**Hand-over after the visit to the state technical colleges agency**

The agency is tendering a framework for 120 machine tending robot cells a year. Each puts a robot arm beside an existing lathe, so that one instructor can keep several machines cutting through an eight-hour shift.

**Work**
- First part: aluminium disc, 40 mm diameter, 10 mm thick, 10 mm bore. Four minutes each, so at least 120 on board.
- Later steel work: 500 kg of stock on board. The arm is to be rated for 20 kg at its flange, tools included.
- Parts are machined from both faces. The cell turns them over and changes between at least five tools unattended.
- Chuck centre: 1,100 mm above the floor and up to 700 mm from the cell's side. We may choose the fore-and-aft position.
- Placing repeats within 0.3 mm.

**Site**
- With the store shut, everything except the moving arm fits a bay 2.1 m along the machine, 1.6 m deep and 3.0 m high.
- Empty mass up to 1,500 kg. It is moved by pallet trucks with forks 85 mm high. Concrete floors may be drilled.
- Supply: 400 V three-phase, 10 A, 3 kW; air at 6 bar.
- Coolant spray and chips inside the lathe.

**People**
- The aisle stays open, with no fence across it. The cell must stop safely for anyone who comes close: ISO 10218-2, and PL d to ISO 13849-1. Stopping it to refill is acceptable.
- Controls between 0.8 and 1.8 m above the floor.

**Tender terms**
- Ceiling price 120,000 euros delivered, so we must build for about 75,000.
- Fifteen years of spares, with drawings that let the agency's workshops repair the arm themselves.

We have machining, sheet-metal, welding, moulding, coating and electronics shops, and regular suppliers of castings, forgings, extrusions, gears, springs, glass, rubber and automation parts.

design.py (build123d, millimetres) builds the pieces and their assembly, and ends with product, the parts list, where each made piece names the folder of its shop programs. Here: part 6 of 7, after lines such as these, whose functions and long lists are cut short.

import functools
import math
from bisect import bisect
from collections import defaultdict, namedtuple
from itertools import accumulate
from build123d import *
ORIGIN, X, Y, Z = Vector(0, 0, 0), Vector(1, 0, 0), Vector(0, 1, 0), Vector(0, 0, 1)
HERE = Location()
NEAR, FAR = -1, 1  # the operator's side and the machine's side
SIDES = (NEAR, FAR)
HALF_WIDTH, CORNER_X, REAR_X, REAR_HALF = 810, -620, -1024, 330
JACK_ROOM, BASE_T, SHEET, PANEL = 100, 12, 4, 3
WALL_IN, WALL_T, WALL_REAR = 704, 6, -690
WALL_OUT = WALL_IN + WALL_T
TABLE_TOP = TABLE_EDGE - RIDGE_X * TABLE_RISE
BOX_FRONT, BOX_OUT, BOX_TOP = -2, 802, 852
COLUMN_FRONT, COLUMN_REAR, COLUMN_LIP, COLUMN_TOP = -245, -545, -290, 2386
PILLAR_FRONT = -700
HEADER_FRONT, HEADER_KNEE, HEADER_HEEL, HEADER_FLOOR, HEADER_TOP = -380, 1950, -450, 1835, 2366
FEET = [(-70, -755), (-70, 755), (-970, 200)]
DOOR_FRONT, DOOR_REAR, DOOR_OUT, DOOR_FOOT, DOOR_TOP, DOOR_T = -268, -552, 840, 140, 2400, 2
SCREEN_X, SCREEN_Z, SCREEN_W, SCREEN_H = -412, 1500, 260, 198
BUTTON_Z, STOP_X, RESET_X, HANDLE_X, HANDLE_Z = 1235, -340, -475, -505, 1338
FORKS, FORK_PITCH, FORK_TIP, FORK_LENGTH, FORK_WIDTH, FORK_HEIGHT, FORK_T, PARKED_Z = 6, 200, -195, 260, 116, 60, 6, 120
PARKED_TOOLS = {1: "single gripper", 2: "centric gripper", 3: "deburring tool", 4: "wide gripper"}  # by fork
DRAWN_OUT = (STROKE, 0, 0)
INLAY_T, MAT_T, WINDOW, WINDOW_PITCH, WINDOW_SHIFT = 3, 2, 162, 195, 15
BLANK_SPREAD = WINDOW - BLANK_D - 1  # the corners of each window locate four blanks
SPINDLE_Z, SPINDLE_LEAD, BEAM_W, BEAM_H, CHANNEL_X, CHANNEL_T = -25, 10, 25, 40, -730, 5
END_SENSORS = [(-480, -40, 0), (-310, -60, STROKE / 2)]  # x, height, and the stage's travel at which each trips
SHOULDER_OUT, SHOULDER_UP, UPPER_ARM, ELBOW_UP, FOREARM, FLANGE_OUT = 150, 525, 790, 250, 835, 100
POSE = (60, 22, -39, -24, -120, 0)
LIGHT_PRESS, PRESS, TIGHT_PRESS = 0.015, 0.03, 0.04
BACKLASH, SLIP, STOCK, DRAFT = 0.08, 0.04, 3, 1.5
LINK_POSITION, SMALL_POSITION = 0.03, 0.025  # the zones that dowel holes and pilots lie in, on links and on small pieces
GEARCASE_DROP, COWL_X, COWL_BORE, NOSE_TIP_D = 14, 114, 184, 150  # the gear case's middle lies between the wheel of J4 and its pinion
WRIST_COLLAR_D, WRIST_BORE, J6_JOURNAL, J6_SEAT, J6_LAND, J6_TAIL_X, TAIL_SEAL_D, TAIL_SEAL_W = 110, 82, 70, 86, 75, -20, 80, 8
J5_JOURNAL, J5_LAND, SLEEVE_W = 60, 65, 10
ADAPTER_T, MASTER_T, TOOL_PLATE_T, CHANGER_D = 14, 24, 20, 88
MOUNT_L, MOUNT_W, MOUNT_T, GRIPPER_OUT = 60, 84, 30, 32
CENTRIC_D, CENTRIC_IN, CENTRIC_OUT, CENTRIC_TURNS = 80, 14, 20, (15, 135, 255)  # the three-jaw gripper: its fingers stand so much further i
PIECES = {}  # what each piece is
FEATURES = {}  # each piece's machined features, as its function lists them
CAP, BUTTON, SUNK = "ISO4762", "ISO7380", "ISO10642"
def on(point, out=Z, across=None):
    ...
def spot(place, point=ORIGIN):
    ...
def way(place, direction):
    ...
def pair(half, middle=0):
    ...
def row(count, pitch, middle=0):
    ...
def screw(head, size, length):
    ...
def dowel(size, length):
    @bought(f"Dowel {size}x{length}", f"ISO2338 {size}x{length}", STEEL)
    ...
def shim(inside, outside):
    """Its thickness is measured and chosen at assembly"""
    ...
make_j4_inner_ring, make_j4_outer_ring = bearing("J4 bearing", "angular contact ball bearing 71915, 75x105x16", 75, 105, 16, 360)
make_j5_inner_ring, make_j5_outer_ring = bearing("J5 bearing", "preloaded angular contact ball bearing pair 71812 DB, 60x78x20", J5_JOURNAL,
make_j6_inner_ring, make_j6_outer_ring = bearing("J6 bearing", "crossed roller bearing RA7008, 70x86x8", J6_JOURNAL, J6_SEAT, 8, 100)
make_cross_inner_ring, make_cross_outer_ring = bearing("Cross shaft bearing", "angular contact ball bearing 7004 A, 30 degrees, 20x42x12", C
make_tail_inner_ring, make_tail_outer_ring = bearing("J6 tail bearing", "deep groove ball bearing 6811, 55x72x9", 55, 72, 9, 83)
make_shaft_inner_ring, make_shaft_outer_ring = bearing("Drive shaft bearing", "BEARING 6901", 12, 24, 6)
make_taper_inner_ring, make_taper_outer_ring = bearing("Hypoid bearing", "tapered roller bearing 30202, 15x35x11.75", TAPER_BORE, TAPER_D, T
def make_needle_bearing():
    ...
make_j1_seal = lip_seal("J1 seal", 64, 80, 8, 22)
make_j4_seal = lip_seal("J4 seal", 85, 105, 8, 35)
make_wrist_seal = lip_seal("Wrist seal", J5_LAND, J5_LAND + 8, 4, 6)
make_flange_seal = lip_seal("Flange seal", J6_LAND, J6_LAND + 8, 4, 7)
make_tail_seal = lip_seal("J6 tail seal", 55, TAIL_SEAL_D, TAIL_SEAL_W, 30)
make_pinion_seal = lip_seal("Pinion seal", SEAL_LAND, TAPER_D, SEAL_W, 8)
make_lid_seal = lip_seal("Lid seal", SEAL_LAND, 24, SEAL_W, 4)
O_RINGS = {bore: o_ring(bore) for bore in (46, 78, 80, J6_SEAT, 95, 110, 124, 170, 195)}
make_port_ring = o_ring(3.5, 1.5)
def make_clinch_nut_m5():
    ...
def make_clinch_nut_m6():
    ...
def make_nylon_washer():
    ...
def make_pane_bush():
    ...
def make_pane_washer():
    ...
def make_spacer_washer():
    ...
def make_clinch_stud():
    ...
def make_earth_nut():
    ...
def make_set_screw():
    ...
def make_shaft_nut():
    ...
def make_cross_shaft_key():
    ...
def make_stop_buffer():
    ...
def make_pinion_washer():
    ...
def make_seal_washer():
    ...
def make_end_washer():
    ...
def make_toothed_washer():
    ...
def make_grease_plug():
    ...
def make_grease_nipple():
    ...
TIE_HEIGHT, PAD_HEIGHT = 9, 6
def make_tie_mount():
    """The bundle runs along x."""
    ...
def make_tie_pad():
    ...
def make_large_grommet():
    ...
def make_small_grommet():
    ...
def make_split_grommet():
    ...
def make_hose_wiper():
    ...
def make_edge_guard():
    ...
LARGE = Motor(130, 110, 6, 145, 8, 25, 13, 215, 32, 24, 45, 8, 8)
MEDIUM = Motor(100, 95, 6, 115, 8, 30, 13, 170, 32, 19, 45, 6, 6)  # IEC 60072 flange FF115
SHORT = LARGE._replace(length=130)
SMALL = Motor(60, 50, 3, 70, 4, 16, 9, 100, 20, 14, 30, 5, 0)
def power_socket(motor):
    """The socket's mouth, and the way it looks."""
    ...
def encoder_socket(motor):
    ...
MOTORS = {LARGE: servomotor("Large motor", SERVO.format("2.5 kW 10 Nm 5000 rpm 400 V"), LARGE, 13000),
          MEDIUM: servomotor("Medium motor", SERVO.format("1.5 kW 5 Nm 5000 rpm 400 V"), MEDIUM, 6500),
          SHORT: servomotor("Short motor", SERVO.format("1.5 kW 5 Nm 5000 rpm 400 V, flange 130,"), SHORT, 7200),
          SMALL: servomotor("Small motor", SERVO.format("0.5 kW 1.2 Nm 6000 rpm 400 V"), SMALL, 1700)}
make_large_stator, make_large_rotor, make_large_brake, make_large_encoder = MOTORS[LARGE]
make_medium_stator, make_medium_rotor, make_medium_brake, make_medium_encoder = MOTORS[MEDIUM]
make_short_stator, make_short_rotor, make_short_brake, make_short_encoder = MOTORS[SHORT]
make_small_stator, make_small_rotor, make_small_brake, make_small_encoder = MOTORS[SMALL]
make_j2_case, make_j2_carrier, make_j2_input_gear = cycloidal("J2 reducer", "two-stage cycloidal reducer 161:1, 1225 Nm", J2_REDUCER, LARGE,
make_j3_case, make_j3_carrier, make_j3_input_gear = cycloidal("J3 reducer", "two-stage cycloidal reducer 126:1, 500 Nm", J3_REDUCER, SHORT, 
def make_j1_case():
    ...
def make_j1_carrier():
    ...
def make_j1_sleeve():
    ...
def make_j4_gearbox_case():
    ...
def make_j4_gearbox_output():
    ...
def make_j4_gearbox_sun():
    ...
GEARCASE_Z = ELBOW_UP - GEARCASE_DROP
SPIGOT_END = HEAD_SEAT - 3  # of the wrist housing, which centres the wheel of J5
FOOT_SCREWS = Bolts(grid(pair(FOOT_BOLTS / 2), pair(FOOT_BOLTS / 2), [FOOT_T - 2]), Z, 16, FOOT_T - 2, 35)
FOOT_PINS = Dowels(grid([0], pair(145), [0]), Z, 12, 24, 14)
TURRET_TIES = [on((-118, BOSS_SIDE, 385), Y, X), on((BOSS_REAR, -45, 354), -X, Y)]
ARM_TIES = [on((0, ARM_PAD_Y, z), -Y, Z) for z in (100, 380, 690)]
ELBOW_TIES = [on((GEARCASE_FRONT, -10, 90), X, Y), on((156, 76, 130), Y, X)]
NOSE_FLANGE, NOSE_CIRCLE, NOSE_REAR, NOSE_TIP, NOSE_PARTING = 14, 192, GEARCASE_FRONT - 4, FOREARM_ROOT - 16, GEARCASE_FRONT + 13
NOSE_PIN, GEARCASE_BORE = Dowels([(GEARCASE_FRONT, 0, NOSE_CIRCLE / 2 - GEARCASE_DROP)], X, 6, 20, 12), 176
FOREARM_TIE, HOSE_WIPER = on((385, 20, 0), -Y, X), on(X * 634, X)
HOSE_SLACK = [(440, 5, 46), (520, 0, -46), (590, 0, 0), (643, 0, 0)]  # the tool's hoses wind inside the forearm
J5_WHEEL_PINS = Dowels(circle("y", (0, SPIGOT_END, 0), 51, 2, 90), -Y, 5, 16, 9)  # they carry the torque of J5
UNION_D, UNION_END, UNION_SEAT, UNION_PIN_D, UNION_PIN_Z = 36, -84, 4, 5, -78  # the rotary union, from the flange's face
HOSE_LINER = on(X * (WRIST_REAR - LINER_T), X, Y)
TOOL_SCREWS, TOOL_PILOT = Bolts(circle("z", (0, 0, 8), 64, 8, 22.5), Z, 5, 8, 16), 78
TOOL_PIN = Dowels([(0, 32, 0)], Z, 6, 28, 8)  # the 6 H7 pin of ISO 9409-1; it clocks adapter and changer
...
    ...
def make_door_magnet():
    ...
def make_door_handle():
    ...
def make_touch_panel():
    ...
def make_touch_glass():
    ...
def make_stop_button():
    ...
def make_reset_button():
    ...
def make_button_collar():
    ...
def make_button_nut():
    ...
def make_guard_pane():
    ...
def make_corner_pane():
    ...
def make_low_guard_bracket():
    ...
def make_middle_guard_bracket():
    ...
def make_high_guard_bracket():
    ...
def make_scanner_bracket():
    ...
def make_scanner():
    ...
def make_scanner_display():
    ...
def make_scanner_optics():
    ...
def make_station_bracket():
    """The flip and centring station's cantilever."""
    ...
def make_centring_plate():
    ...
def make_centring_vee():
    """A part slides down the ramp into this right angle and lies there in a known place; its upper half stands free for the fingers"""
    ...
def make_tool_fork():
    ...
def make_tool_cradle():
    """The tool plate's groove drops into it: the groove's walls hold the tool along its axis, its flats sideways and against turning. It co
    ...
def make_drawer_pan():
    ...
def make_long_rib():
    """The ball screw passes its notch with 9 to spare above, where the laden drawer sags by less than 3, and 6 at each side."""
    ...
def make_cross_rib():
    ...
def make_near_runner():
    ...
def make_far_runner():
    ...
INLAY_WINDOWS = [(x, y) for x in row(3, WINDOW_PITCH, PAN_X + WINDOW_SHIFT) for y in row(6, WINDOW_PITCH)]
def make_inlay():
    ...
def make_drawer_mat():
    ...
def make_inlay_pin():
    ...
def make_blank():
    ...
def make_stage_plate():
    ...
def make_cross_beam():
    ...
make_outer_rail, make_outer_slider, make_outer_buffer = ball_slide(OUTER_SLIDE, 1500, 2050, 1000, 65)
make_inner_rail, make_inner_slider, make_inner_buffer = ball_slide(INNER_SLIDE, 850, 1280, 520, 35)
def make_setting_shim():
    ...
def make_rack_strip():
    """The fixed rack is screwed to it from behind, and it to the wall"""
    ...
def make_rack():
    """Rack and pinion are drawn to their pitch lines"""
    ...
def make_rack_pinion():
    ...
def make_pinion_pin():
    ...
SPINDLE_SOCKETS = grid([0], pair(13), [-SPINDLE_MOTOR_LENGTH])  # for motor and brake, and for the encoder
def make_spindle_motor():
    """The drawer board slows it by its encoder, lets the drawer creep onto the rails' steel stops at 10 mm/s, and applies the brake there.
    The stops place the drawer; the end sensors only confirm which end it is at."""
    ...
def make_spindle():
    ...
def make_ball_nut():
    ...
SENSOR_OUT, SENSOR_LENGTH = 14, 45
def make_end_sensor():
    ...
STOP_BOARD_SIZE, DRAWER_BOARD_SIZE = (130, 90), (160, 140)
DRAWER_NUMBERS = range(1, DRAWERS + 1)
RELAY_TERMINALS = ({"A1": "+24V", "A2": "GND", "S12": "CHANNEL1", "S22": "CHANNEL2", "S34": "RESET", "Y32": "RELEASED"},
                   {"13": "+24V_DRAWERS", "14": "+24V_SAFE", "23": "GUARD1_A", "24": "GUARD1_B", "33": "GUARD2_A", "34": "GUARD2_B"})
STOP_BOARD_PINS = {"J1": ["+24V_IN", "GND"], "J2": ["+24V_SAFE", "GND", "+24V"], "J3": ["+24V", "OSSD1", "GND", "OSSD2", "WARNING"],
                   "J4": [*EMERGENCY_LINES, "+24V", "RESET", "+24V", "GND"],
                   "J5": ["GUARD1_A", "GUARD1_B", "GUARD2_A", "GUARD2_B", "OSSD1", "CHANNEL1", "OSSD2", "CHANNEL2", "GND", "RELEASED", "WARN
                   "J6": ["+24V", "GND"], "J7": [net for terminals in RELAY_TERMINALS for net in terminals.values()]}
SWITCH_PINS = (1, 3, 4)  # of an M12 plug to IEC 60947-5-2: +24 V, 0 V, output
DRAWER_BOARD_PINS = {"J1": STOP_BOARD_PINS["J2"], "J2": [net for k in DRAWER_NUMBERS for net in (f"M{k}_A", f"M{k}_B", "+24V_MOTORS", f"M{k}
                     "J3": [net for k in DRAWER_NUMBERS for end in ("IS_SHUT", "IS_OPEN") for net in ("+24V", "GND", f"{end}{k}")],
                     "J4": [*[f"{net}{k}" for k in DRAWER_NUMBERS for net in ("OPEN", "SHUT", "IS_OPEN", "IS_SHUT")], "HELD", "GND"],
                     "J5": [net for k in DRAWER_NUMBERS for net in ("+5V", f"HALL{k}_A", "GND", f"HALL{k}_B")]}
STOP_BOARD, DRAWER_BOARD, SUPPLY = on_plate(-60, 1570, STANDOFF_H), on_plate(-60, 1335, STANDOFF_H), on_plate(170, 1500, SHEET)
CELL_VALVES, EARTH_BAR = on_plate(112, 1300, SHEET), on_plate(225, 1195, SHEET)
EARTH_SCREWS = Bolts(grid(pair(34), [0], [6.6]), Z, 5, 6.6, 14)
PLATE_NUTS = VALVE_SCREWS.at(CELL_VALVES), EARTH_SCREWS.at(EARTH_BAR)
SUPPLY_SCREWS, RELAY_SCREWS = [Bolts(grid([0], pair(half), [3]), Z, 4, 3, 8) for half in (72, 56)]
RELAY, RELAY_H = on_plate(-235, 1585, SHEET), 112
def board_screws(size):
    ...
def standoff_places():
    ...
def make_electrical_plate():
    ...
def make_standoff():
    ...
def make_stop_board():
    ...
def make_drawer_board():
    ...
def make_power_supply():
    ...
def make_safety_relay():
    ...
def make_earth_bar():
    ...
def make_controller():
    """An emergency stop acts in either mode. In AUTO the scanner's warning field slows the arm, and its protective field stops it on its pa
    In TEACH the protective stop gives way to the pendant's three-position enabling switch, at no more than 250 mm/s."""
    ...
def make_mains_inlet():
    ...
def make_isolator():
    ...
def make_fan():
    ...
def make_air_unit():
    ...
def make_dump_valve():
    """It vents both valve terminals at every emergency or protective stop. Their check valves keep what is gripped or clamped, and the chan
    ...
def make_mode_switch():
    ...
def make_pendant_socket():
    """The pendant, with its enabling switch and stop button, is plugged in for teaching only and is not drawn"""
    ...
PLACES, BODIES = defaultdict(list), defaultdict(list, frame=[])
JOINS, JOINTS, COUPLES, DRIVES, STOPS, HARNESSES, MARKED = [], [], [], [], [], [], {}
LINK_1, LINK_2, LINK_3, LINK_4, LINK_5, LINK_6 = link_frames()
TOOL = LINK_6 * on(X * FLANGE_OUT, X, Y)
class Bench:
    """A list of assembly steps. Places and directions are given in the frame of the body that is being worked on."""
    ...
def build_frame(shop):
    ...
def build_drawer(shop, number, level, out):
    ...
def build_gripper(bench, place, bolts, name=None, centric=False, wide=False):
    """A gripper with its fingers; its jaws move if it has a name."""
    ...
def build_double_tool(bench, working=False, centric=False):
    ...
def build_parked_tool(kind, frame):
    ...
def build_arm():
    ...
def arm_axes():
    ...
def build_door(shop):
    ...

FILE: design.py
def build_cell():
    shop = Bench("cell")
    arm_axes()
    build_frame(shop)
    for number, level, out in reversed(list(zip(DRAWER_NUMBERS, LEVELS, DRAWN_OUT))):
        build_drawer(shop, number, level, out)
    shop.lay(make_bed_shim, ARM_PLATE_SCREWS.at(ARM_FOOT), ARM_PLATE_SCREWS.grip)
    shop.pin(FOOT_PINS.at(ARM_FOOT), shop.bolt(make_arm_plate, ARM_FOOT, ARM_PLATE_SCREWS, 40))
    shop.take(build_arm(), path=[way(ARM_FOOT, Z * 14), way(ARM_FOOT, X * 700)])
    shop.screw(FOOT_SCREWS.at(ARM_FOOT))
    shop.take(build_double_tool(Bench("tool", "flange", TOOL * Pos(0, 0, MASTER_FACE)), working=True), way(TOOL, Z), 30)
    JOINS.append(["Changer tool plate-1", "Changer master-1", "snap"])  # a sprung piston holds the changer's balls in the tool plate's race, and air lets them go

    shop.fit(make_controller, CONTROLLER, -X, 600)
    shop.screw(CONTROLLER_SCREWS.at(CONTROLLER))
    panel = Bench("electrical plate")
    plate = panel.fit(make_electrical_plate, nuts=PLATE_NUTS)
    for place in standoff_places():
        panel.fit(make_standoff, place, X, 20, press=plate)
    panel.bolt(make_stop_board, STOP_BOARD, board_screws(STOP_BOARD_SIZE), 20)
    panel.bolt(make_drawer_board, DRAWER_BOARD, board_screws(DRAWER_BOARD_SIZE), 20)
    panel.bolt(make_power_supply, SUPPLY, SUPPLY_SCREWS, 20)
    panel.bolt(make_safety_relay, RELAY, RELAY_SCREWS, 20)
    panel.bolt(make_valve_terminal, CELL_VALVES, VALVE_SCREWS, 20)
    panel.fit(make_earth_bar, EARTH_BAR, -X, 20)
    for point in EARTH_SCREWS.points:
        panel.fit(make_toothed_washer, EARTH_BAR * on(point, -Z), -X, 20)
    panel.screw(EARTH_SCREWS.at(EARTH_BAR))
    shop.take(panel, -X, 350)
    shop.screw(PLATE_SCREWS)
    for maker, place, bolts in ((make_mains_inlet, INLET, PANEL_SCREWS), (make_isolator, ISOLATOR, PANEL_SCREWS), (make_fan, FAN, FAN_SCREWS),
                                (make_air_unit, AIR_UNIT, PANEL_SCREWS), (make_dump_valve, DUMP_VALVE, PANEL_SCREWS),
                                (make_pendant_socket, PENDANT_SOCKET, PENDANT_SCREWS), (make_machine_socket, MACHINE_SOCKET, MACHINE_BULKHEAD.screws)):
        shop.bolt(maker, place, bolts, 80)
    shop.fit(make_mode_switch, MODE_SWITCH, -Y, 60)
    shop.fit(make_button_nut, MODE_SWITCH * Pos(0, 0, DOOR_T - SHEET), Y, 60)

    eye = Bench("scanner")
    eye.put([eye.copy(maker, SCANNER) for maker in (make_scanner, make_scanner_optics, make_scanner_display)])
    eye.bolt(make_scanner_bracket, HERE, SCANNER_SCREWS.at(SCANNER), 20)
    shop.take(eye, X, 40)
    shop.screw(SCANNER_BRACKET_SCREWS)
    shop.bolt(make_station_bracket, HERE, STATION_SCREWS, 340, nuts=[CENTRING_SCREWS, GRIPPER_SIDE_SCREWS.at(FLIP_GRIPPER)])
    shop.bolt(make_centring_plate, HERE, CENTRING_SCREWS, 30, nuts=[VEE_SCREWS.at(RAMP)])
    shop.bolt(make_centring_vee, RAMP, VEE_SCREWS, 10)
    MARKED["flip gripper"] = build_gripper(shop, FLIP_GRIPPER, GRIPPER_SIDE_SCREWS)
    door = Bench("door")
    build_door(door)
    for wire in (wire_arm, wire_power, wire_signals):
        wire(shop)
    shop.fit(make_split_grommet, on((PILLAR_FRONT, *ARM_LEAD_WAY), X), X, 20, snap="Rear column-1")
    shop.steps += door.steps
    shop.fit(make_far_cover, HERE, Y, 60)
    for bolts in FAR_COVER_SCREWS:
        shop.screw(bolts)
    shop.bolt(make_rear_cover, HERE, COVER_SCREWS, 30)
    for maker, bolts, pane in zip((make_low_guard_bracket, make_middle_guard_bracket, make_high_guard_bracket), (LOW_BRACKET_SCREWS, MID_BRACKET_SCREWS, HIGH_BRACKET_SCREWS), PANE_SCREWS):
        shop.bolt(maker, HERE, bolts, 60, nuts=[pane])
    shop.glaze(make_guard_pane, HERE, PANE_SCREWS[0]._replace(points=[p for bolts in PANE_SCREWS for p in bolts.points]))
    for place in map(corner_window, SIDES):
        shop.glaze(make_corner_pane, place, CORNER_SCREWS.at(place))
    for bolts in (BLANKING_SCREWS, FAR_COLUMN_SCREWS, FAR_BOX_SCREWS):
        shop.screw(bolts)

    parked = on((CRADLE_T + GROOVE_Z + CRADLE_PLAY / 2, 0, PARKED_Z), -X, -Y)
    for k, place in enumerate(FORK_PLACES):
        shop.bolt(make_tool_fork, place, FORK_SCREWS, 30)
        cradle = shop.bolt(make_tool_cradle, place, CRADLE_SCREWS, 20)
        if k in PARKED_TOOLS:
            tool = build_parked_tool(PARKED_TOOLS[k], place * parked)
            shop.take(tool, Z, 90)
            JOINS.append([MARKED[tool.name], cradle, "rests"])
    for place in [Pos(x, y, 0) for x, y in FEET]:
        shop.fit(make_floor_plate, place, -Z, 20)
        shop.lay(make_foot_washer, PAD_SCREWS.at(place), PAD_WASHER_T)
        shop.put([shop.copy(make_foot_screw, place * Pos(p)) for p in PAD_SCREWS.points], Z, 30)
    blanks = [shop.copy(make_blank, Pos(DRAWN_OUT[0] + x + dx, y + dy, LEVELS[0] - INLAY_T), "drawer 1")
              for x, y in INLAY_WINDOWS[6:] for dx in pair(BLANK_SPREAD / 2) for dy in pair(BLANK_SPREAD / 2)]
    shop.put(blanks, Z, 30)
    JOINS.extend([blank, MARKED["drawer 1"], "rests"] for blank in blanks)
    return shop.steps


def copies(maker):
    return [place * maker() for place in PLACES[maker.piece]]

def catalogue():
    """Each piece's entry, with the threads that its function lists."""
    entries = {name: dict(facts) for name, facts in PIECES.items() if PLACES[name]}
    for name, entry in entries.items():
        if found := [f for f in FEATURES[name] if f["kind"] in ("tap", "thread")]:
            entry["threads"] = [{"male": f["kind"] == "thread", "d": f["d"], "pitch": f["pitch"], "from": f["at"], "to": f["at"] - f["out"] * f["depth"]} for f in found]
    return entries


def tolerances():
    """Dowel holes, and the pilots that they lie beside, are held to close sizes and places."""
    pinned = lambda pins, along: [(Vector(point) + pins.out * along, pins.size, "H7") for point in pins.points]
    seated, received = functools.partial(pinned, along=-2), functools.partial(pinned, along=2)
    mount = lambda sides, further=0: sum([seated(GRIPPER_PINS.at(Pos(0, 0, further) * GRIPPERS[side])) for side in sides], seated(MOUNT_PINS))
    face = Pos(0, 0, FLANGE_OUT - J6_FLANGE.position.X)
    links = {
        "Elbow": [*seated(NOSE_PIN.at(Pos(0, 0, ELBOW_UP))), ((NOSE_REAR, 0, GEARCASE_Z), GEARCASE_BORE, "H7")],
        "J4 nose": [*received(NOSE_PIN), ((NOSE_REAR + 3, 0, -GEARCASE_DROP), GEARCASE_BORE - 2 * PRESS, "h7")],
        "Wrist housing": [*seated(J5_WHEEL_PINS), (Y * (SPIGOT_END + 2), J5_JOURNAL, "h7")],
    }
    small = {
        "Tool flange": [*seated(TOOL_PIN.at(face)), (spot(face, Z * -2), TOOL_PILOT - SLIP, "h7")],
        "Changer adapter": [*received(TOOL_PIN.at(Pos(0, 0, 4))), (Z * 2, TOOL_PILOT, "H7")],
        "Gripper mount": mount(SIDES),
        "Centric mount": mount(SIDES, CENTRIC_OUT),
        "Single mount": mount([NEAR]),
    }
    return {name: {"features": [{"at": Vector(point), "d": diameter, "size": size, "position": zone} for point, diameter, size in fits]}
            for pieces, zone in ((links, LINK_POSITION), (small, SMALL_POSITION)) for name, fits in pieces.items()}


#
# Rail         Source                        Load
# 400 V 3~     inlet, 10 A isolator          controller 4.3 A, power supply 0.5 A (Mains)
# +24V_IN      power supply, 10 A            stop board (Supply)
# +24V         stop board, fuse F2 2 A       safety relay, scanner, touch panel, reset button, fan, end sensors, the drawer board's 5 V
# +24V_IO      the controller's I/O supply   pressure switch, the dump valve's and the changer's switches, jaw switches, pendant
# +24V_SAFE    fuse F1 4 A, safety relay     drawer board, one drawer at a time (Drawer supply)
# 6 V          battery box                   the six encoders, bridged in the arm's socket (Battery)
# 6 bar        air unit, dump valve          the arm's valve terminal (Arm lead) and the cell's (Cell air)
#
# Unit                        Driver or input                                 Harness
# J1 to J6 motors, brakes     the controller's amplifier and brake outputs    Arm lead, Arm
# J1 to J6 encoders           the controller's encoder inputs                 Arm lead, Arm
# grippers, changer lock      the arm's valve terminal, controller outputs    Arm
# drawer motors, brakes       the drawer board's bridges and transistors      Drawer motors
# drawer encoders             the drawer board's three microcontrollers       Drawer motors
# end sensors                 drawer board J3, on to the controller           End sensors, Drawer signals
# lock and jaw switches       the controller's inputs, through the union      Arm, the tools' own
# stop button                 the controller's emergency stop inputs          Door, Stop lines
# scanner, protective field   the safety relay's two channels, through the    Scanner, Stop lines, Safety relay
#                             controller's emergency stop contacts
# scanner, warning field      the controller's input for reduced speed        Scanner, Stop lines
# reset button                the safety relay's monitored start              Door, Safety relay
# safety relay                the controller's protective stop inputs         Stop lines
# key switch, pendant         the controller's mode and enabling inputs       Mode switch, Pendant lead
# dump valve                  the controller's two safety outputs, which      Dump valve
#                             drop with its contactors
# flip gripper                the cell's valve terminal                       Cell valves, Flip hoses
# pressure switch             the controller's inputs                         Pressure switch
# frame, door                 the earth bar, each by a stud of its own        Mains, Door earth
#
# Each servomotor's phases, earth and brake pair run in one screened cable with a PUR sheath, rated for 360 degrees of twist a metre at 10 across
# Bundles that pass openings in the frame run in a braided sleeve, which keeps them off the cut edges
# The arm's air hose passes the socket by a pneumatic contact of 6 mm bore
# The cell's three other valves work the tended machine's door and clamps, whose hoses are left out
# The lead of the flip gripper's jaw switch is left out

# Free lengths from each end or hold to the next, in the order of each harness's runs
CUT_LENGTHS = {
    "Arm": [130, 405, 275, 175, 150, 140, 660, 281, 311, 625, 172, 52, 300, 120, 455, 760, 60, 31, 125, 165, 165, 220, 295, 300, 150, 120, 100, 125, 100, 120, 255, 180],
    "Battery": [55],
    "lower jaws": [145],
    "upper jaws": [110],
    "lower jaws long": [150],
    "upper jaws long": [125],
    "Mains": [225, 265, 570, 165, 215, 170, 165, 190],
    "Door earth": [285],
    "Arm lead": [530, 232, 670, 730],
    "Supply": [300],
    "Drawer supply": [190],
    "Safety relay": [165, 90, 90],
    "Drawer motors": [210, 530, 220, 220, 180, 280, 255, 280, 255, 280, 255],
    "End sensors": [130, 1115, 360, 220, 220, 155, 175, 155, 180, 155, 180],
    "Stop lines": [255, 400],
    "Drawer signals": [160, 235, 410],
    "Scanner": [205, 265, 1015, 365, 445, 570],
    "Door": [135, 435, 890, 355, 460, 235, 180, 165, 155, 165],
    "Fan": [285, 75],
    "Machine signals": [495],
    "Cell valves": [420, 265, 84],
    "Cell air": [475],
    "Air feed": [240],
    "Dump valve": [585, 275],
    "Mode switch": [735],
    "Pendant lead": [715],
    "Pressure switch": [490, 290, 210],
    "Flip hoses": [100, 1140, 300, 310, 325],
}
CORE_COLOURS = "brown blue black white grey pink green yellow red violet orange turquoise grey-pink red-blue white-green brown-green".split()
HOSE, WIDE_HOSE, SUPPLY_HOSE = [dict(kind=f"PU hose {d}x{bore}", d=d) for d, bore in ((4, 2.5), (6, 4), (8, 5.5))]
TOOL_HOSES = (HOSE, WIDE_HOSE, HOSE, WIDE_HOSE, HOSE)  # across the union: the two inner air ways also feed the blow pipes and the deburring spindle
ARM_PLUG = "heavy-duty 88"
# The arm's socket, counted through its modules: motors 1 to 20, brakes to 32, signals to 82, then the six earth terminals of its frame
BRAKE_PINS, ENCODER_PINS, VALVE_PINS, TOOL_PINS, EARTH_PINS = 20, 32, 62, 67, 82


class Harness:
    """Ends and holds are given in the frame of the link that carries them. It is laid after its last tie pad, or after the copy that is named."""

    def __init__(self, name, shop, after=None, of=""):
        self.shop, self.lengths = shop, iter(CUT_LENGTHS[name])
        self.entry = dict(name=f"{of.capitalize()} {name}".strip(), after=after or shop.steps[-1]["put"][0], ends={}, holds={}, runs=[], wires=[], cables=[])
        HARNESSES.append(self.entry)

    def end(self, name, copy, by, frame, at, out, **more):
        ways = {key: way(frame, value) if isinstance(value, Vector) else value for key, value in more.items()}
        self.entry["ends"][name] = dict(on=copy, by=by, at=spot(frame, at), out=way(frame, out), **ways)
        return name

    def header(self, board, reference, **more):
        name = f"{board.split()[0].lower()}_{reference}"
        self.entry["ends"][name] = dict(board=f"{board}-1", ref=reference, **more)
        return name

    def controller(self, by, y, z=130, **more):
        return self.end("controller", "Controller-1", by, CONTROLLER, (-161, y, z), -X, row=Y, **more)

    def stud(self, name):
        copy, place = MARKED[f"{name} stud"]
        return self.end(name, copy, "ring M5", place, ORIGIN, X, row=Z)

    def hold(self, frame, at, along, **kind):
        name = f"h{len(self.entry['holds']) + 1}"
        self.entry["holds"][name] = dict(at=spot(frame, at), along=way(frame, along), **kind)
        return name

    def pad(self, point, out, along, bundle=8, path=None):
        place, panel = on(point, out, along), panel_at(Vector(point))
        path = [out * 70, X * -300] if panel == "Rear column-1" else path
        self.entry["after"] = self.shop.fit(make_tie_pad, place, out, 10, path=path, glue=panel)
        return self.hold(place, Z * (PAD_HEIGHT + bundle / 2), X, tie=self.entry["after"])

    def run(self, *via, **more):
        way_ = [via[0]]
        for before, here in zip(via, via[1:]):
            way_ += [next(self.lengths, 0), here] if isinstance(before, str) else [here]
        self.entry["runs"].append(dict(via=way_, **more))

    def wires(self, size, start, end, *cores):
        """cores: net, pin at the start, pin at the end, colour, amps"""
        self.entry["wires"] += [[net, f"{start}.{a}", f"{end}.{b}", f"{size} {colour}", amps] for net, a, b, colour, amps in cores]

    def cable(self, kind, start, end, nets=(), first=1, amps=0.1, pins=None, **more):
        """The nets lie on pins from first on at the start; at the end, on the pins given or from 1 on."""
        cores = [[net, str(first + k), str(pins[k] if pins else 1 + k), CORE_COLOURS[k], amps] for k, net in enumerate(nets)]
        self.entry["cables"].append({"kind": kind, "from": start, "to": end, **({"cores": cores} if cores else {"amps": amps}), **more})

    def sheathed(self, kind, start, end, *cores, **more):
        """A cable whose cores are given as for wires."""
        self.entry["cables"].append({"kind": kind, "from": start, "to": end, "cores": [[net, str(a), str(b), *rest] for net, a, b, *rest in cores], **more})

    def hoses(self, sizes, start, end):
        self.entry["cables"] += [{**size, "from": start, "to": end} for size in sizes]


def panel_at(point):
    """The piece of the frame that a tie pad is stuck to."""
    side = "Near" if point.Y < 0 else "Far"
    if point.X == PLATE_X - SHEET or point.Z == HEADER_FLOOR + SHEET:
        return "Header-1" if point.Z > HEADER_FLOOR else "Electrical plate-1"
    return {REAR_HALF - SHEET: "Rear column-1", WALL_IN: f"{side} side wall-1", WALL_OUT + SHEET: f"{side} column-1"}.get(abs(point.Y), "Drive channel-1")


def wire_arm(shop):
    arm = Harness("Arm", shop, MARKED["arm wired"])
    led = lambda frame, *points: [spot(frame, p) for p in points]
    mounted = lambda copy, place, bundle=20: arm.hold(place, Z * (TIE_HEIGHT + bundle / 2), X, tie=copy)
    socket = arm.end("socket", "Bulkhead socket-1", ARM_PLUG, ARM_FOOT * BASE_SOCKET, Z * -8, -Z, row=X, amps=10, fitted_in_place=True)
    for k in range(1, 7):
        motor = MARKED[f"J{k}"]
        size = motor["size"]
        plugs = ("M12 power 6" if size is SMALL else "M17 6", "M12 5")
        more = dict(exit={SMALL: X, SHORT: Y}.get(size, Z))
        power = arm.end(f"motor{k}", motor["brake"], plugs[0], motor["place"], *power_socket(size), keyed=f"code {k}", **more)
        encoder = arm.end(f"encoder{k}", motor["encoder"], plugs[1], motor["place"], *encoder_socket(size), keyed=f"code {k}", **more)
        section, across, amps = {LARGE: (1.5, 8.6, 8), MEDIUM: (0.5, 6.2, 4), SHORT: (0.5, 6.2, 4), SMALL: (0.34, 5.6, 1.2)}[size]
        phases = [(f"{net}{k}", 3 * k - 2 + n, n + 1, colour, amps) for n, (net, colour) in enumerate((("U", "red"), ("V", "white"), ("W", "black")))]
        arm.sheathed(f"6x{section} screened torsion robot cable 600 V", socket, power, *phases, (f"PE{k}", EARTH_PINS + k, 4, "green-yellow", 0),
                     (f"BRAKE{k}", BRAKE_PINS + 2 * k - 1, 5, "orange", 0.8), (f"BRAKE{k}_GND", BRAKE_PINS + 2 * k, 6, "blue", 0.8), d=across)
        arm.cable("5x0.14 screened robot cable", socket, encoder, [f"ENC{k}_{net}" for net in ("5V", "GND", "DATA_A", "DATA_B", "BACKUP")], ENCODER_PINS + 5 * k - 4, d=4)
    valves = LINK_3 * VALVES
    coils = arm.end("coils", "Valve terminal-1", "M12 5", valves, *VALVE_SOCKET, exit=-X)
    ports = arm.end("ports", "Valve terminal-1", "fitting", valves, *VALVE_PORTS, row=Y, pitch=8)
    union = TOOL * Rot(0, 0, -POSE[5]) * Pos(0, 0, UNION_END)
    changer = arm.end("changer", "Union stator-1", "fitting", union, ORIGIN, -Z, row=X, pitch=HOSE_PITCH)
    arm.cable("5x0.14 robot cable", socket, coils, ["VALVE1", "VALVE2", "VALVE3", "VALVE4", "VALVE_GND"], VALVE_PINS + 1, d=3.8)
    switches = arm.end("switches", "Union stator-1", "M8 5", union, Y * 11, -Z)
    arm.cable("5x0.14 robot cable", socket, switches, ["+24V_IO", "JAWS1", "GND_IO", "LOCKED", "JAWS2"], TOOL_PINS + 1, d=3.8)
    arm.hoses([SUPPLY_HOSE], socket, ports)
    arm.hoses(TOOL_HOSES, ports, changer)

    under, over = mounted(MARKED["base stay"], ARM_FOOT * BASE_TIE, 24), mounted(MARKED["turret stay"], LINK_1 * TURRET_TIE, 24)
    shoulder = arm.hold(LINK_1, (-15, 115, 470), -Z)
    turret_ties = [mounted(copy, LINK_1 * place) for copy, place in zip(MARKED["turret ties"], TURRET_TIES)]
    guard = mounted(MARKED["guard tie"], LINK_1 * GUARD_TIE)
    arm_ties = [mounted(copy, LINK_2 * place) for copy, place in zip(MARKED["arm ties"], ARM_TIES)]
    elbow_ties = [mounted(copy, LINK_3 * place) for copy, place in zip(MARKED["elbow ties"], ELBOW_TIES)]
    elbow, tail = arm.hold(LINK_3, (105, 97, 134), -X), arm.hold(LINK_3, (-125, 20, 240), -Y)
    entry = mounted(MARKED["valve bracket"], LINK_3 * VALVE_TIE, 18)
    forearm = mounted(MARKED["forearm tie"], LINK_4 * FOREARM_TIE, 18)
    arm.run(socket, under, over)
    arm.run(over, *led(LINK_1, (-5, 55, TURRET_TIE_Z + 70)), shoulder, cover="grey sleeve")
    arm.run(shoulder, *led(LINK_1, (-45, 85, 400)), turret_ties[0], *led(LINK_1, (-175, 25, 370)), turret_ties[1], cover="sleeve")
    arm.run(turret_ties[1], *led(LINK_1, (-150, -95, 395)), guard, cover="sleeve")
    arm.run(guard, *led(LINK_1, (-42, -132, 338), (5, -176, 278), (62, -195, 264), (128, -200, 315), (166, -200, 420)), arm_ties[0], cover="grey conduit 23")
    arm.run(*arm_ties, cover="grey sleeve")
    arm.run(arm_ties[-1], *led(LINK_3, (55, -205, -10), (120, -212, 50), (220, -205, 115), (292, -160, 155), (262, -85, 112)), elbow_ties[0], cover="grey conduit 23")
    arm.run(elbow_ties[0], *led(LINK_3, (222, 70, 108)), elbow_ties[1], elbow, *led(LINK_3, (-70, 85, 215)), tail, cover="sleeve")
    arm.run(tail, entry, forearm, cover="braid")
    wrist = arm.hold(LINK_5, HOSE_LINER.position, X)  # the switches' lead stays in the hoses' braid as far as the liner
    arm.run(forearm, *led(LINK_4, *HOSE_SLACK, (FOREARM - 110, 25, 55)), *led(LINK_5, (-85, 15, -40)), wrist, cover="braid")
    for end in (changer, switches):
        arm.run(wrist, end)
    for fork, axes in ((shoulder, "12"), (elbow, "3"), (tail, "4"), (forearm, "56")):
        for plug in [f"{kind}{k}" for k in axes for kind in ("motor", "encoder")]:
            round_motor = led(LINK_3, (88, 116, 70), (88, 130, -60)) if fork == elbow else []
            arm.run(fork, *round_motor, plug, **({"cover": "sleeve"} if plug[0] == "m" and fork != forearm else {}))
    arm.run(tail, *led(LINK_3, (-100, -45, 270), (-20, -66, 295)), coils)
    arm.run(tail, *led(LINK_3, (-115, -35, 220), (-70, -51, 215)), ports)

    battery = Harness("Battery", shop, MARKED["arm wired"])
    ends = (battery.end("box", "Battery box-1", "lead", ARM_FOOT * BATTERY_BOX, ORIGIN, -Z, row=X, pitch=3),
            battery.end("socket", "Bulkhead socket-1", "solder", ARM_FOOT * BASE_SOCKET, (0, -17, -6), -Y, row=X, pitch=3))
    battery.run(*ends)
    battery.wires("AWG24", *ends, ("BACKUP", 1, 1, "red", 0.01), ("ENC_GND", 2, 2, "black", 0.01))


def wire_gripper(bench, side, gripper, flank, further=0):
    """The gripper's jaw switch has a lead from its flank to the contact block of the tool plate."""
    lead = Harness(f"{JAW_NAMES[side]} jaws" + " long" * bool(further), bench, of=bench.name)
    ends = (lead.end("contacts", MARKED[bench.name], "lead", bench.frame, (side * 16, CHANGER_D / 2 + 5, CONTACT_H / 2), X * side),
            lead.end("switch", gripper, "lead", bench.frame, (side * flank, side * (MOUNT_T / 2 + 6), TOOL_PLATE_T + GRIPPER_OUT + further), X * side))
    lead.run(ends[0], spot(bench.frame, (side * 66, 42, 22)), ends[1])
    lead.cable("3x0.08 cable", *ends, ["+24V_IO", "GND_IO", f"JAWS{1 + (side == FAR)}"], amps=0.02, d=2.2)


def wire_power(shop):
    wall = lambda harness, x, z, bundle: harness.pad((x, REAR_HALF - SHEET, z), -Y, Z, bundle)
    mains, phases = Harness("Mains", shop), list(enumerate((("L1", "brown"), ("L2", "black"), ("L3", "grey")), 1))
    inlet = mains.end("inlet", "Mains inlet-1", "ferrule", INLET, Z * -30, -Z, row=X, pitch=9)
    feed, load = [mains.end(name, "Isolator-1", "ferrule", ISOLATOR, (0, y, -60), -Z, row=X, pitch=7) for name, y in (("feed", 14), ("load", -14))]
    earth = mains.end("earth", "Earth bar-1", "ferrule", EARTH_BAR, Z * 12, Z, row=X, pitch=10)
    supply = mains.end("supply", "Power supply-1", "ferrule", SUPPLY, (0, 48, 115), Z, row=X, pitch=8)
    controller, low, high = mains.controller("M23 4", 105), wall(mains, -850, 1290, 10), wall(mains, -850, 1510, 12)
    mains.run(inlet, low, high, (-920, 130, HEADER_FLOOR), controller, cover="braid")
    for hold, end in ((low, feed), (low, earth), (low, mains.stud("frame")), (high, load), (high, supply)):
        mains.run(hold, end, **({} if end == "frame" else {"cover": "braid"}))
    for start, end, shift, amps in ((inlet, feed, 0, 4.8), (load, controller, 0, 4.3), (load, supply, 3, 0.5)):
        mains.wires("1.5 mm2 600 V", start, end, *[(net, pin + shift, pin, colour, amps) for pin, (net, colour) in phases])
    for pin, end in enumerate((inlet, controller, supply), 1):
        mains.wires("2.5 mm2 600 V", earth, end, ("PE", pin, 4, "green-yellow", 0))
    mains.wires("2.5 mm2 600 V", earth, "frame", ("PE", 4, 1, "green-yellow", 0))
    strap = Harness("Door earth", shop, "@screen door")
    ends = strap.stud("column"), strap.stud("door")
    strap.run(ends[0], (COLUMN_LIP - 35, 10 - HALF_WIDTH, 1000), ends[1])
    strap.wires("2.5 mm2 flex", *ends, ("PE", 1, 1, "green-yellow", 0))

    lead = Harness("Arm lead", shop)
    controller = lead.controller(ARM_PLUG, 180, amps=10)
    socket = lead.end("arm", "Bulkhead socket-1", ARM_PLUG, ARM_FOOT * BASE_SOCKET, Z * 26, Z, row=X, amps=10)
    air, low = lead.end("air", "Dump valve-1", "fitting", DUMP_VALVE, (-10, 0, -20), -Z, row=X, pitch=8), wall(lead, -995, 1330, 24)
    lead.run(controller, (-975, 185, HEADER_FLOOR), wall(lead, -995, 1560, 24), low, (-930, 215, 1090), (PILLAR_FRONT - 60, *ARM_LEAD_WAY), (PILLAR_FRONT, *ARM_LEAD_WAY), socket,
             cover="braid")
    lead.run(low, air, cover="braid")
    lead.cable("36x1 screened cable", controller, socket, amps=8, d=19)
    lead.cable("36x0.14 screened cable", controller, socket, d=9)
    lead.hoses([SUPPLY_HOSE], air, socket)

    supply = Harness("Supply", shop)
    ends = supply.end("supply", "Power supply-1", "ferrule", SUPPLY, (0, -48, 115), Z, row=X, pitch=8), supply.header("Stop board", "J1")
    supply.run(*ends, cover="twisted")
    supply.wires("1.5 mm2", *ends, ("+24V_IN", 1, 1, "red", 4), ("GND", 2, 2, "blue", 4))
    drawers = Harness("Drawer supply", shop)
    ends = drawers.header("Stop board", "J2"), drawers.header("Drawer board", "J1")
    drawers.run(*ends, cover="ties")
    drawers.wires("0.75 mm2", *ends, ("+24V_SAFE", 1, 1, "orange", 2.5), ("GND", 2, 2, "blue", 2.6), ("+24V", 3, 3, "red", 0.1))

    relay = Harness("Safety relay", shop)
    board = relay.header("Stop board", "J7")
    fork = relay.hold(RELAY, (-60, 0, RELAY_H + 10), X)
    for name, side, terminals in zip(("inputs", "contacts"), SIDES, RELAY_TERMINALS):
        pins = {terminal: tuple(spot(RELAY, (x, side * 36, RELAY_H))) for terminal, x in zip(terminals, row(len(terminals), 6))}
        end = relay.end(name, "Safety relay-1", "ferrule", RELAY, (0, side * 36, RELAY_H), Z, row=X, pins=pins)
        relay.wires("0.75 mm2", board, end, *[(net, STOP_BOARD_PINS["J7"].index(net) + 1, terminal, "blue", 2.5 if terminal in ("13", "14") else 0.1) for terminal, net in terminals.items()])
    relay.run(board, fork, cover="ties")
    for end in ("inputs", "contacts"):
        relay.run(fork, end)

    motors = Harness("Drawer motors", shop)
    board, counts = motors.header("Drawer board", "J2"), motors.header("Drawer board", "J5")
    first, pads = motors.pad((PLATE_X - SHEET, -12, 1145), -X, Z, 16), [motors.pad((CHANNEL_X - 90, CHANNEL_T - 130, level + 110), Y, Z, 16) for level in LEVELS]
    motors.run(board, first, (-900, -60, TABLE_TOP), *pads, cover="braid")
    motors.run(counts, first, cover="braid")
    for k, pad, level in zip(DRAWER_NUMBERS, pads, LEVELS):
        for socket, name, by, header, kind, amps in zip(SPINDLE_SOCKETS, ("motor", "encoder"), ("M12 power 4", "M8 4"), ("J2", "J5"), ("4x0.5 cable", "4x0.14 screened cable"), (2.5, 0.02)):
            plug = motors.end(f"{name}{k}", MARKED[f"spindle {k}"], by, spindle_place(level), socket, -Z, exit=-X, keyed="by length")
            motors.run(pad, plug)
            motors.cable(kind, f"drawer_{header}", plug, DRAWER_BOARD_PINS[header][4 * k - 4:4 * k], 4 * k - 3, amps)


def wire_signals(shop):
    plate = lambda harness, y, z, bundle=8: harness.pad((PLATE_X - SHEET, y, z), -X, Z, bundle)
    column = lambda harness, side, x, z, bundle=8: harness.pad((x, side * (WALL_OUT + SHEET), z), Y * side, Z, bundle)
    through = lambda side, hole: [(hole[0], side * y, hole[1]) for y in (WALL_IN - 25, WALL_OUT + 25)]

    sensors = Harness("End sensors", shop)
    board, pads = sensors.header("Drawer board", "J3"), [column(sensors, FAR, -395, level + 60, 13) for level in LEVELS]
    sensors.run(board, plate(sensors, -108, 1165, 13), (-900, 160, TABLE_TOP), (-860, 260, 880), sensors.pad((-640, WALL_IN, LOW_WAY[1]), -Y, X, 13), *through(FAR, LOW_WAY), *pads,
                cover="braid")
    for k, pad, level in zip(DRAWER_NUMBERS, pads, LEVELS):
        for n, ((x, z, _), copy) in enumerate(zip(END_SENSORS, MARKED[f"sensors {k}"])):
            plug, first = sensors.end(f"sensor{k}{'ab'[n]}", copy, "M12 4", on_wall(FAR, x, level + z), Z * (SENSOR_OUT - SENSOR_LENGTH), -Z, exit=(X, -X)[n], keyed="by label"), 6 * k - 5 + 3 * n
            sensors.run(pad, plug)
            sensors.cable("3x0.25 cable", board, plug, DRAWER_BOARD_PINS["J3"][first - 1:first + 2], first, 0.02, SWITCH_PINS)

    for name, board, pins, reference, kind, plug, y, pads in (("Stop lines", "Stop board", STOP_BOARD_PINS, "J5", "16x0.25 cable", "M17 17", -55, [(-20, 1715)]),
                                                             ("Drawer signals", "Drawer board", DRAWER_BOARD_PINS, "J4", "14x0.25 cable", "D-sub 15", -110, [(-165, 1490), (-165, 1715)])):
        harness = Harness(name, shop)
        ends = harness.header(board, reference), harness.controller(plug, y)
        harness.run(ends[0], *[plate(harness, *pad) for pad in pads], (-900, y, HEADER_FLOOR), ends[1])
        harness.cable(kind, *ends, pins[reference])

    scanner = Harness("Scanner", shop)
    ends = scanner.header("Stop board", "J3"), scanner.end("scanner", "Scanner-1", "M12 5", SCANNER, (-50, 32, -20), -X, exit=-Y)
    scanner.run(ends[0], plate(scanner, -205, 1420), plate(scanner, -205, 1165), (-900, -150, TABLE_TOP), (-860, -260, 860), scanner.pad((-640, -WALL_IN, LOW_WAY[1]), Y, X),
                *through(NEAR, LOW_WAY), column(scanner, NEAR, -400, 690), column(scanner, NEAR, -400, 260), (COLUMN_FRONT, *SCANNER_WAY), (BOX_FRONT, *SCANNER_WAY), ends[1])
    scanner.cable("5x0.34 screened cable", *ends, STOP_BOARD_PINS["J3"], amps=0.2)

    door, nets = Harness("Door", shop), STOP_BOARD_PINS["J4"]
    board, network, screen = door.header("Stop board", "J4"), door.controller("RJ45", -170), on_door(SCREEN_X, SCREEN_Z)
    floor = door.pad((-850, -330, HEADER_FLOOR + SHEET), Z, Y, 13, path=[Z * 30, Y * 120, X * -300])
    upper, lower = [door.hold(place, Z * (PAD_HEIGHT + 6.5), X, tie=copy, after="@screen door") for copy, place in MARKED["door pads"]]
    door.run(board, plate(door, -97, 1715, 11), (-900, -190, HEADER_FLOOR), (-890, -230, HEADER_FLOOR + 40), floor, *through(NEAR, HIGH_WAY), column(door, NEAR, -330, 2000, 13), upper,
             (-330, -785, SCREEN_Z), lower, cover="braid")
    door.run(network, floor)
    data, power = [door.end(name, "Touch panel-1", by, screen, (x, SCREEN_H / 2 - 13, -22), Y, row=X) for name, by, x in (("data", "RJ45", -20), ("power", "pluggable 3.81 2", 30))]
    stop, reset = [door.end(name.lower(), f"{name} button-1", "ferrule", on_door(x, BUTTON_Z), Z * -40, -Z, row=X, pitch=4) for name, x in (("Stop", STOP_X), ("Reset", RESET_X))]
    for hold, end in ((upper, data), (upper, power), (lower, stop), (lower, reset)):
        door.run(hold, end)
    door.cable("Cat6", network, data, d=5.5)
    for end, first, count, amps in ((stop, 1, 4, 0.02), (reset, 5, 2, 0.01), (power, 7, 2, 0.7)):
        door.cable(f"{count}x0.34 cable", board, end, nets[first - 1:first - 1 + count], first, amps)

    fan = Harness("Fan", shop)
    ends = fan.header("Stop board", "J6"), fan.end("fan", "Fan-1", "lead", FAN, (57, 0, -20), X, row=Z, pitch=2)
    fan.run(ends[0], (-770, -215, 1670), fan.pad((-780, SHEET - REAR_HALF, FAN.position.Z), Y, X, 4), ends[1], cover="twisted")
    fan.wires("AWG22", *ends, ("+24V", 1, 1, "red", 0.2), ("GND", 2, 2, "black", 0.2))

    machine = Harness("Machine signals", shop)
    ends = machine.controller("D-sub 25", 45), machine.end("socket", "Machine socket-1", "lead", MACHINE_SOCKET, Z * -8, -Z)
    machine.run(ends[0], (-930, 60, HEADER_FLOOR), ends[1])
    machine.cable("24x0.25 screened cable", *ends, d=9)

    coils = Harness("Cell valves", shop)
    ends = coils.controller("M12 5", -10), coils.end("coils", "Valve terminal-2", "M12 5", CELL_VALVES, *VALVE_SOCKET)
    coils.run(ends[0], (-900, -10, HEADER_FLOOR), plate(coils, 70, 1715), plate(coils, 70, 1460), ends[1])
    coils.cable("5x0.25 cable", *ends, ["FLIP", "DOOR", "CLAMP1", "CLAMP2", "VALVE_GND"])
    air = Harness("Cell air", shop)
    ends = air.end("air", "Dump valve-1", "fitting", DUMP_VALVE, (12, 0, -20), -Z), air.end("valves", "Valve terminal-2", "fitting", CELL_VALVES, (33, -20, 40), Z)
    air.run(*ends)
    air.cable("PU hose 6x4", *ends, amps=0, d=6)
    feed = Harness("Air feed", shop)
    ends = feed.end("unit", "Air unit-1", "fitting", AIR_UNIT, (-2, 2, -20), -Z), feed.end("valve", "Dump valve-1", "fitting", DUMP_VALVE, (0, -14, -20), -Z)
    feed.run(*ends)
    feed.cable("PU hose 8x5.5", *ends, amps=0, d=8)
    dump = Harness("Dump valve", shop)
    ends = dump.controller("M12 8", -200, 200, keyed="by colour"), dump.end("valve", "Dump valve-1", "lead", DUMP_VALVE, (0, 14, -20), -Z)
    dump.run(ends[0], (-975, -205, HEADER_FLOOR), dump.pad((-950, SHEET - REAR_HALF, 1560), Y, Z, 6), ends[1])
    dump.cable("8x0.25 cable", *ends, ["AIR1", "AIR1_GND", "AIR2", "AIR2_GND", "+24V_IO", "GND_IO", "VENTED1", "VENTED2"])
    mode = Harness("Mode switch", shop)
    ends = mode.controller("M8 6", -90, 200), mode.end("switch", "Mode switch-1", "ferrule", MODE_SWITCH, Z * -40, -Z, row=X, pitch=3)
    mode.run(ends[0], (-940, -100, HEADER_FLOOR), ends[1])
    mode.cable("6x0.25 cable", *ends, [f"{net}{channel}" for channel in (1, 2) for net in ("MODE", "AUTO", "TEACH")], amps=0.02)
    pendant = Harness("Pendant lead", shop)
    ends = pendant.controller("M23 19", -140, 200), pendant.end("socket", "Pendant socket-1", "lead", PENDANT_SOCKET, Z * -16, -Z)
    pendant.run(ends[0], (-970, -145, HEADER_FLOOR), ends[1])
    pendant.cable("14x0.25 screened cable", *ends, ["+24V_IO", "GND_IO", *[f"{net}_{pole}" for net in ("TX", "RX", "ENABLE1", "ENABLE2", "HALT1", "HALT2") for pole in "AB"]])
    pressure = Harness("Pressure switch", shop)
    ends = pressure.controller("M12 4", -210), pressure.end("switch", "Air unit-1", "lead", AIR_UNIT, (6, -3, -20), -Z)
    pressure.run(ends[0], (-950, -195, HEADER_FLOOR), *[pressure.pad((-985, SHEET - REAR_HALF, z), Y, Z, 5) for z in (1580, 1300)], ends[1])
    pressure.cable("3x0.25 cable", *reversed(ends), ["+24V_IO", "GND_IO", "AIR_OK"], amps=0.02, pins=SWITCH_PINS)
    flip = Harness("Flip hoses", shop)
    ends = flip.end("valves", "Valve terminal-2", "fitting", CELL_VALVES, (-18, -42, 13), -Y, row=X, pitch=8), flip.end("gripper", MARKED["flip gripper"], "fitting", FLIP_GRIPPER, X * 30, -Z, row=X, pitch=10)
    flip.run(ends[0], plate(flip, 130, 1165), (-920, -100, TABLE_TOP), (-880, -260, 900),
             flip.pad((-640, -WALL_IN, 835), Y, X, path=[Y * 500, X * -500]), *[flip.pad((x, -WALL_IN, 810), Y, X, path=[Y * 300, Z * -40, X * 500]) for x in (-350, -60)], ends[1],
             cover="braid")
    flip.hoses([HOSE, HOSE], *ends)


if __name__ == "__main__":
    order = build_cell()
    assembly = Compound(children=[
        *copies(make_base_plate),  # Base plate
        *copies(make_sill),  # Sill
        *copies(make_foot_boss),  # Foot boss
        *copies(make_near_side_wall),  # Near side wall
        *copies(make_far_side_wall),  # Far side wall
        *copies(make_drive_channel),  # Drive channel
        *copies(make_lower_corner_panel),  # Lower corner panel
        *copies(make_table),  # Table
        *copies(make_bed_bar),  # Bed bar
        *copies(make_arm_bed),  # Arm bed
        *copies(make_bed_shim),  # Bed shim
        *copies(make_arm_plate),  # Arm plate
        *copies(make_table_beam),  # Table beam
        *copies(make_near_column),  # Near column
        *copies(make_clinch_nut_m6),  # Clinch nut M6
        *copies(make_clinch_nut_m5),  # Clinch nut M5
        *copies(make_near_side_box),  # Near side box
        *copies(make_box_cap),  # Box cap
        *copies(make_column_cap),  # Column cap
        *copies(make_far_column),  # Far column
        *copies(make_far_side_box),  # Far side box
        *copies(make_rear_column),  # Rear column
        *copies(make_clinch_stud),  # Clinch stud
        *copies(make_toothed_washer),  # Toothed washer
        *copies(make_earth_nut),  # Earth nut
        *copies(make_plate_rail),  # Plate rail
        *copies(make_pane_lug),  # Pane lug
        *copies(make_header),  # Header
        *copies(make_upper_corner_panel),  # Upper corner panel
        *copies(make_roof),  # Roof
        *copies(make_rear_post),  # Rear post
        *copies(make_levelling_foot),  # Levelling foot
        *copies(make_floor_plate),  # Floor plate
        *copies(make_foot_washer),  # Foot washer
        *copies(make_foot_screw),  # Foot screw
        *copies(make_lock_nut),  # Lock nut
        *copies(make_large_grommet),  # Large grommet
        *copies(make_small_grommet),  # Small grommet
        *copies(make_edge_guard),  # Edge guard
        *copies(make_cross_beam),  # Cross beam
        *copies(make_drawer_pan),  # Drawer pan
        *copies(make_cross_rib),  # Cross rib
        *copies(make_long_rib),  # Long rib
        *copies(make_inlay_pin),  # Inlay pin
        *copies(make_near_runner),  # Near runner
        *copies(make_far_runner),  # Far runner
        *copies(make_drawer_mat),  # Drawer mat
        *copies(make_spacer_washer),  # Spacer washer
        *copies(make_inlay),  # Inlay
        *copies(make_stage_plate),  # Stage plate
        *copies(make_outer_rail),  # Outer guide rail
        *copies(make_outer_buffer),  # Outer rail buffer
        *copies(make_rack),  # Rack
        *copies(make_rack_strip),  # Rack strip
        *copies(make_setting_shim),  # Setting shim
        *copies(make_inner_rail),  # Inner guide rail
        *copies(make_inner_buffer),  # Inner rail buffer
        *copies(make_outer_slider),  # Outer guide slider
        *copies(make_inner_slider),  # Inner guide slider
        *copies(make_rack_pinion),  # Rack pinion
        *copies(make_pinion_pin),  # Pinion pin
        *copies(make_end_sensor),  # End sensor

        *copies(make_spindle_motor),  # Spindle motor
        *copies(make_spindle),  # Spindle
        *copies(make_ball_nut),  # Ball nut
        *copies(make_turret),  # Turret
        *copies(make_j1_cable_tube),  # J1 cable tube
        *copies(make_grease_nipple),  # Grease nipple
        *copies(make_grease_plug),  # Grease plug
        *copies(make_stop_buffer),  # Stop buffer
        *copies(O_RINGS[195]),  # O-ring 195x2
        *copies(O_RINGS[95]),  # O-ring 95x2
        *copies(make_j1_case),  # J1 reducer case
        *copies(make_j1_sleeve),  # J1 reducer input sleeve
        *copies(make_j1_carrier),  # J1 reducer carrier
        *copies(make_j1_centre_gear),  # J1 centre gear
        *copies(make_medium_stator),  # Medium motor stator
        *copies(make_medium_rotor),  # Medium motor rotor
        *copies(make_medium_brake),  # Medium motor brake
        *copies(make_medium_encoder),  # Medium motor encoder
        *copies(make_j1_pinion),  # J1 pinion
        *copies(make_pinion_washer),  # Pinion washer
        *copies(make_turret_stay),  # Turret stay
        *copies(make_motor_guard),  # Motor guard
        *copies(make_tie_mount),  # Tie mount
        *copies(make_arm_base),  # Arm base
        *copies(make_j1_seal),  # J1 seal
        *copies(O_RINGS[80]),  # O-ring 80x2
        *copies(make_base_stay),  # Base stay
        *copies(make_socket_plate),  # Socket plate
        *copies(make_bulkhead_socket),  # Bulkhead socket
        *copies(make_battery_box),  # Battery box
        *copies(O_RINGS[170]),  # O-ring 170x2
        *copies(O_RINGS[110]),  # O-ring 110x2
        *copies(make_j2_case),  # J2 reducer case
        *copies(make_j2_carrier),  # J2 reducer carrier
        *copies(make_large_stator),  # Large motor stator
        *copies(make_large_rotor),  # Large motor rotor
        *copies(make_large_brake),  # Large motor brake
        *copies(make_large_encoder),  # Large motor encoder
        *copies(make_j2_input_gear),  # J2 reducer input gear
        *copies(make_upper_arm),  # Upper arm
        *copies(make_elbow),  # Elbow
        *copies(make_j4_cable_tube),  # J4 cable tube
        *copies(make_j4_seal),  # J4 seal
        *copies(O_RINGS[124]),  # O-ring 124x2
        *copies(make_j3_case),  # J3 reducer case
        *copies(make_j3_carrier),  # J3 reducer carrier
        *copies(make_short_stator),  # Short motor stator
        *copies(make_short_rotor),  # Short motor rotor
        *copies(make_short_brake),  # Short motor brake
        *copies(make_short_encoder),  # Short motor encoder
        *copies(make_j3_input_gear),  # J3 reducer input gear
        *copies(make_j4_gearbox_case),  # J4 gearbox case
        *copies(make_j4_gearbox_sun),  # J4 gearbox sun
        *copies(make_j4_gearbox_output),  # J4 gearbox output
        *copies(make_j4_pinion),  # J4 pinion
        *copies(make_end_washer),  # End washer
        *copies(make_small_stator),  # Small motor stator
        *copies(make_small_rotor),  # Small motor rotor
        *copies(make_small_brake),  # Small motor brake
        *copies(make_small_encoder),  # Small motor encoder
        *copies(make_valve_bracket),  # Valve bracket
        *copies(make_valve_terminal),  # Valve terminal
        *copies(make_nose_gasket),  # Nose gasket
        *copies(make_forearm),  # Forearm
        *copies(make_hose_wiper),  # Hose wiper
        *copies(make_tool_flange),  # Tool flange
        *copies(make_j6_retainer),  # J6 retainer
        *copies(make_wrist_seal),  # Wrist seal
        *copies(make_flange_seal),  # Flange seal
        *copies(make_j6_inner_ring),  # J6 bearing inner ring
        *copies(make_j6_outer_ring),  # J6 bearing outer ring
        *copies(make_j6_bevel_wheel),  # J6 bevel wheel
        *copies(make_cross_shaft),  # Cross shaft
        *copies(make_inner_spacer),  # Inner spacer
        *copies(make_outer_spacer),  # Outer spacer
        *copies(make_j6_bevel_pinion),  # J6 bevel pinion
        *copies(make_cross_inner_ring),  # Cross shaft bearing inner ring
        *copies(make_cross_outer_ring),  # Cross shaft bearing outer ring
        *copies(make_cross_shaft_key),  # Cross shaft key
        *copies(make_wrist_housing),  # Wrist housing
        *copies(make_seal_sleeve),  # Seal sleeve
        *copies(make_hose_liner),  # Hose liner
        *copies(O_RINGS[J6_SEAT]),  # O-ring 86x2
        *copies(make_tail_inner_ring),  # J6 tail bearing inner ring
        *copies(make_tail_outer_ring),  # J6 tail bearing outer ring
        *copies(make_tail_seal),  # J6 tail seal
        *copies(make_j5_retainer),  # J5 retainer
        *copies(make_seal_washer),  # Seal washer
        *copies(make_j5_inner_ring),  # J5 bearing inner ring
        *copies(make_j5_outer_ring),  # J5 bearing outer ring
        *copies(O_RINGS[78]),  # O-ring 78x2
        *copies(make_j5_hypoid_wheel),  # J5 hypoid wheel
        *copies(make_bearing_block),  # Bearing block
        *copies(make_taper_inner_ring),  # Hypoid bearing inner ring
        *copies(make_taper_outer_ring),  # Hypoid bearing outer ring
        *copies(make_j5_hypoid_pinion),  # J5 hypoid pinion
        *copies(make_shaft_nut),  # Shaft nut
        *copies(make_pinion_seal),  # Pinion seal
        *copies(make_j6_hypoid_pinion),  # J6 hypoid pinion
        *copies(make_trough_seal),  # Trough seal
        *copies(make_drive_shaft),  # Drive shaft
        *copies(make_gear_lid),  # Gear lid
        *copies(make_lid_seal),  # Lid seal
        *copies(make_lid_gasket),  # Lid gasket
        *copies(make_wrist_gear),  # Wrist gear
        *copies(make_shaft_inner_ring),  # Drive shaft bearing inner ring
        *copies(make_shaft_outer_ring),  # Drive shaft bearing outer ring
        *copies(make_motor_plate),  # Motor plate
        *copies(O_RINGS[46]),  # O-ring 46x2
        *copies(make_wrist_pinion),  # Wrist pinion
        *copies(make_set_screw),  # Set screw
        *copies(make_j6_hypoid_wheel),  # J6 hypoid wheel
        *copies(make_j4_spindle),  # J4 spindle
        *copies(make_j4_nose),  # J4 nose
        *copies(make_needle_bearing),  # Needle bearing
        *copies(make_j4_inner_ring),  # J4 bearing inner ring
        *copies(make_j4_outer_ring),  # J4 bearing outer ring
        *copies(make_j4_gear),  # J4 gear
        *copies(make_j4_counter_gear),  # J4 counter gear
        *copies(make_arm_cap),  # Arm cap
        *copies(make_changer_adapter),  # Changer adapter
        *copies(make_union_rotor),  # Union rotor
        *copies(make_union_stator),  # Union stator
        *copies(make_changer_master),  # Changer master
        *copies(make_cable_cover),  # Cable cover
        *copies(make_conduit_cover),  # Conduit cover
        *copies(make_forearm_gasket),  # Forearm gasket
        *copies(make_forearm_cover),  # Forearm cover
        *copies(make_cover_plug),  # Cover plug
        *copies(make_hatch_gasket),  # Hatch gasket
        *copies(make_forearm_hatch),  # Forearm hatch
        *copies(make_gripper_mount),  # Gripper mount
        *copies(make_port_ring),  # O-ring 3.5x1.5
        *copies(make_changer_tool_plate),  # Changer tool plate
        *copies(make_gripper_body),  # Gripper body
        *copies(make_gripper_jaw),  # Gripper jaw
        *copies(make_finger),  # Finger
        *copies(make_finger_tip),  # Finger tip
        *copies(make_controller),  # Controller
        *copies(make_electrical_plate),  # Electrical plate
        *copies(make_standoff),  # Standoff
        *copies(make_stop_board),  # Stop board
        *copies(make_drawer_board),  # Drawer board
        *copies(make_power_supply),  # Power supply
        *copies(make_safety_relay),  # Safety relay
        *copies(make_earth_bar),  # Earth bar
        *copies(make_mains_inlet),  # Mains inlet
        *copies(make_isolator),  # Isolator
        *copies(make_fan),  # Fan
        *copies(make_air_unit),  # Air unit
        *copies(make_dump_valve),  # Dump valve
        *copies(make_mode_switch),  # Mode switch
        *copies(make_pendant_socket),  # Pendant socket
        *copies(make_machine_socket),  # Machine socket
        *copies(make_scanner),  # Scanner
        *copies(make_scanner_optics),  # Scanner optics
        *copies(make_scanner_display),  # Scanner display
        *copies(make_scanner_bracket),  # Scanner bracket
        *copies(make_station_bracket),  # Station bracket
        *copies(make_centring_plate),  # Centring plate
        *copies(make_centring_vee),  # Centring vee
        *copies(make_screen_door),  # Screen door
        *copies(make_door_handle),  # Door handle
        *copies(make_touch_panel),  # Touch panel
        *copies(make_touch_glass),  # Touch glass
        *copies(make_button_collar),  # Button collar
        *copies(make_stop_button),  # Stop button
        *copies(make_button_nut),  # Button nut
        *copies(make_reset_button),  # Reset button
        *copies(make_tie_pad),  # Tie pad
        *copies(make_hinge_post),  # Hinge post
        *copies(make_hinge_leaf),  # Hinge leaf
        *copies(make_door_magnet),  # Door magnet
        *copies(make_split_grommet),  # Split grommet
        *copies(make_far_cover),  # Far cover
        *copies(make_rear_cover),  # Rear cover
        *copies(make_low_guard_bracket),  # Low guard bracket
        *copies(make_middle_guard_bracket),  # Middle guard bracket
        *copies(make_high_guard_bracket),  # High guard bracket
        *copies(make_nylon_washer),  # Nylon washer
        *copies(make_guard_pane),  # Guard pane
        *copies(make_corner_pane),  # Corner pane
        *copies(make_pane_bush),  # Pane bush
        *copies(make_pane_washer),  # Pane washer
        *copies(make_tool_fork),  # Tool fork
        *copies(make_tool_cradle),  # Tool cradle
        *copies(make_single_mount),  # Single mount
        *copies(make_blow_pipe),  # Blow pipe
        *copies(make_centric_mount),  # Centric mount
        *copies(make_centric_body),  # Centric gripper body
        *copies(make_centric_jaw),  # Centric gripper jaw
        *copies(make_deburring_spindle),  # Deburring spindle
        *copies(make_blank),  # Blank
        *copies(dowel(4, 12)),  # Dowel 4x12
        *copies(dowel(5, 16)),  # Dowel 5x16
        *copies(dowel(6, 20)),  # Dowel 6x20
        *copies(dowel(6, 28)),  # Dowel 6x28
        *copies(dowel(8, 20)),  # Dowel 8x20
        *copies(dowel(10, 24)),  # Dowel 10x24
        *copies(dowel(12, 24)),  # Dowel 12x24
        *copies(dowel(16, 40)),  # Dowel 16x40
        *copies(shim(15, 21)),  # Shim 15x21
        *copies(shim(20, 26)),  # Shim 20x26
        *copies(shim(36, 42)),  # Shim 36x42
        *copies(shim(60, 65)),  # Shim 60x65
        *copies(shim(75, 84)),  # Shim 75x84
        *copies(screw(BUTTON, 4, 6)),  # Button screw M4x6
        *copies(screw(BUTTON, 4, 12)),  # Button screw M4x12
        *copies(screw(BUTTON, 4, 16)),  # Button screw M4x16
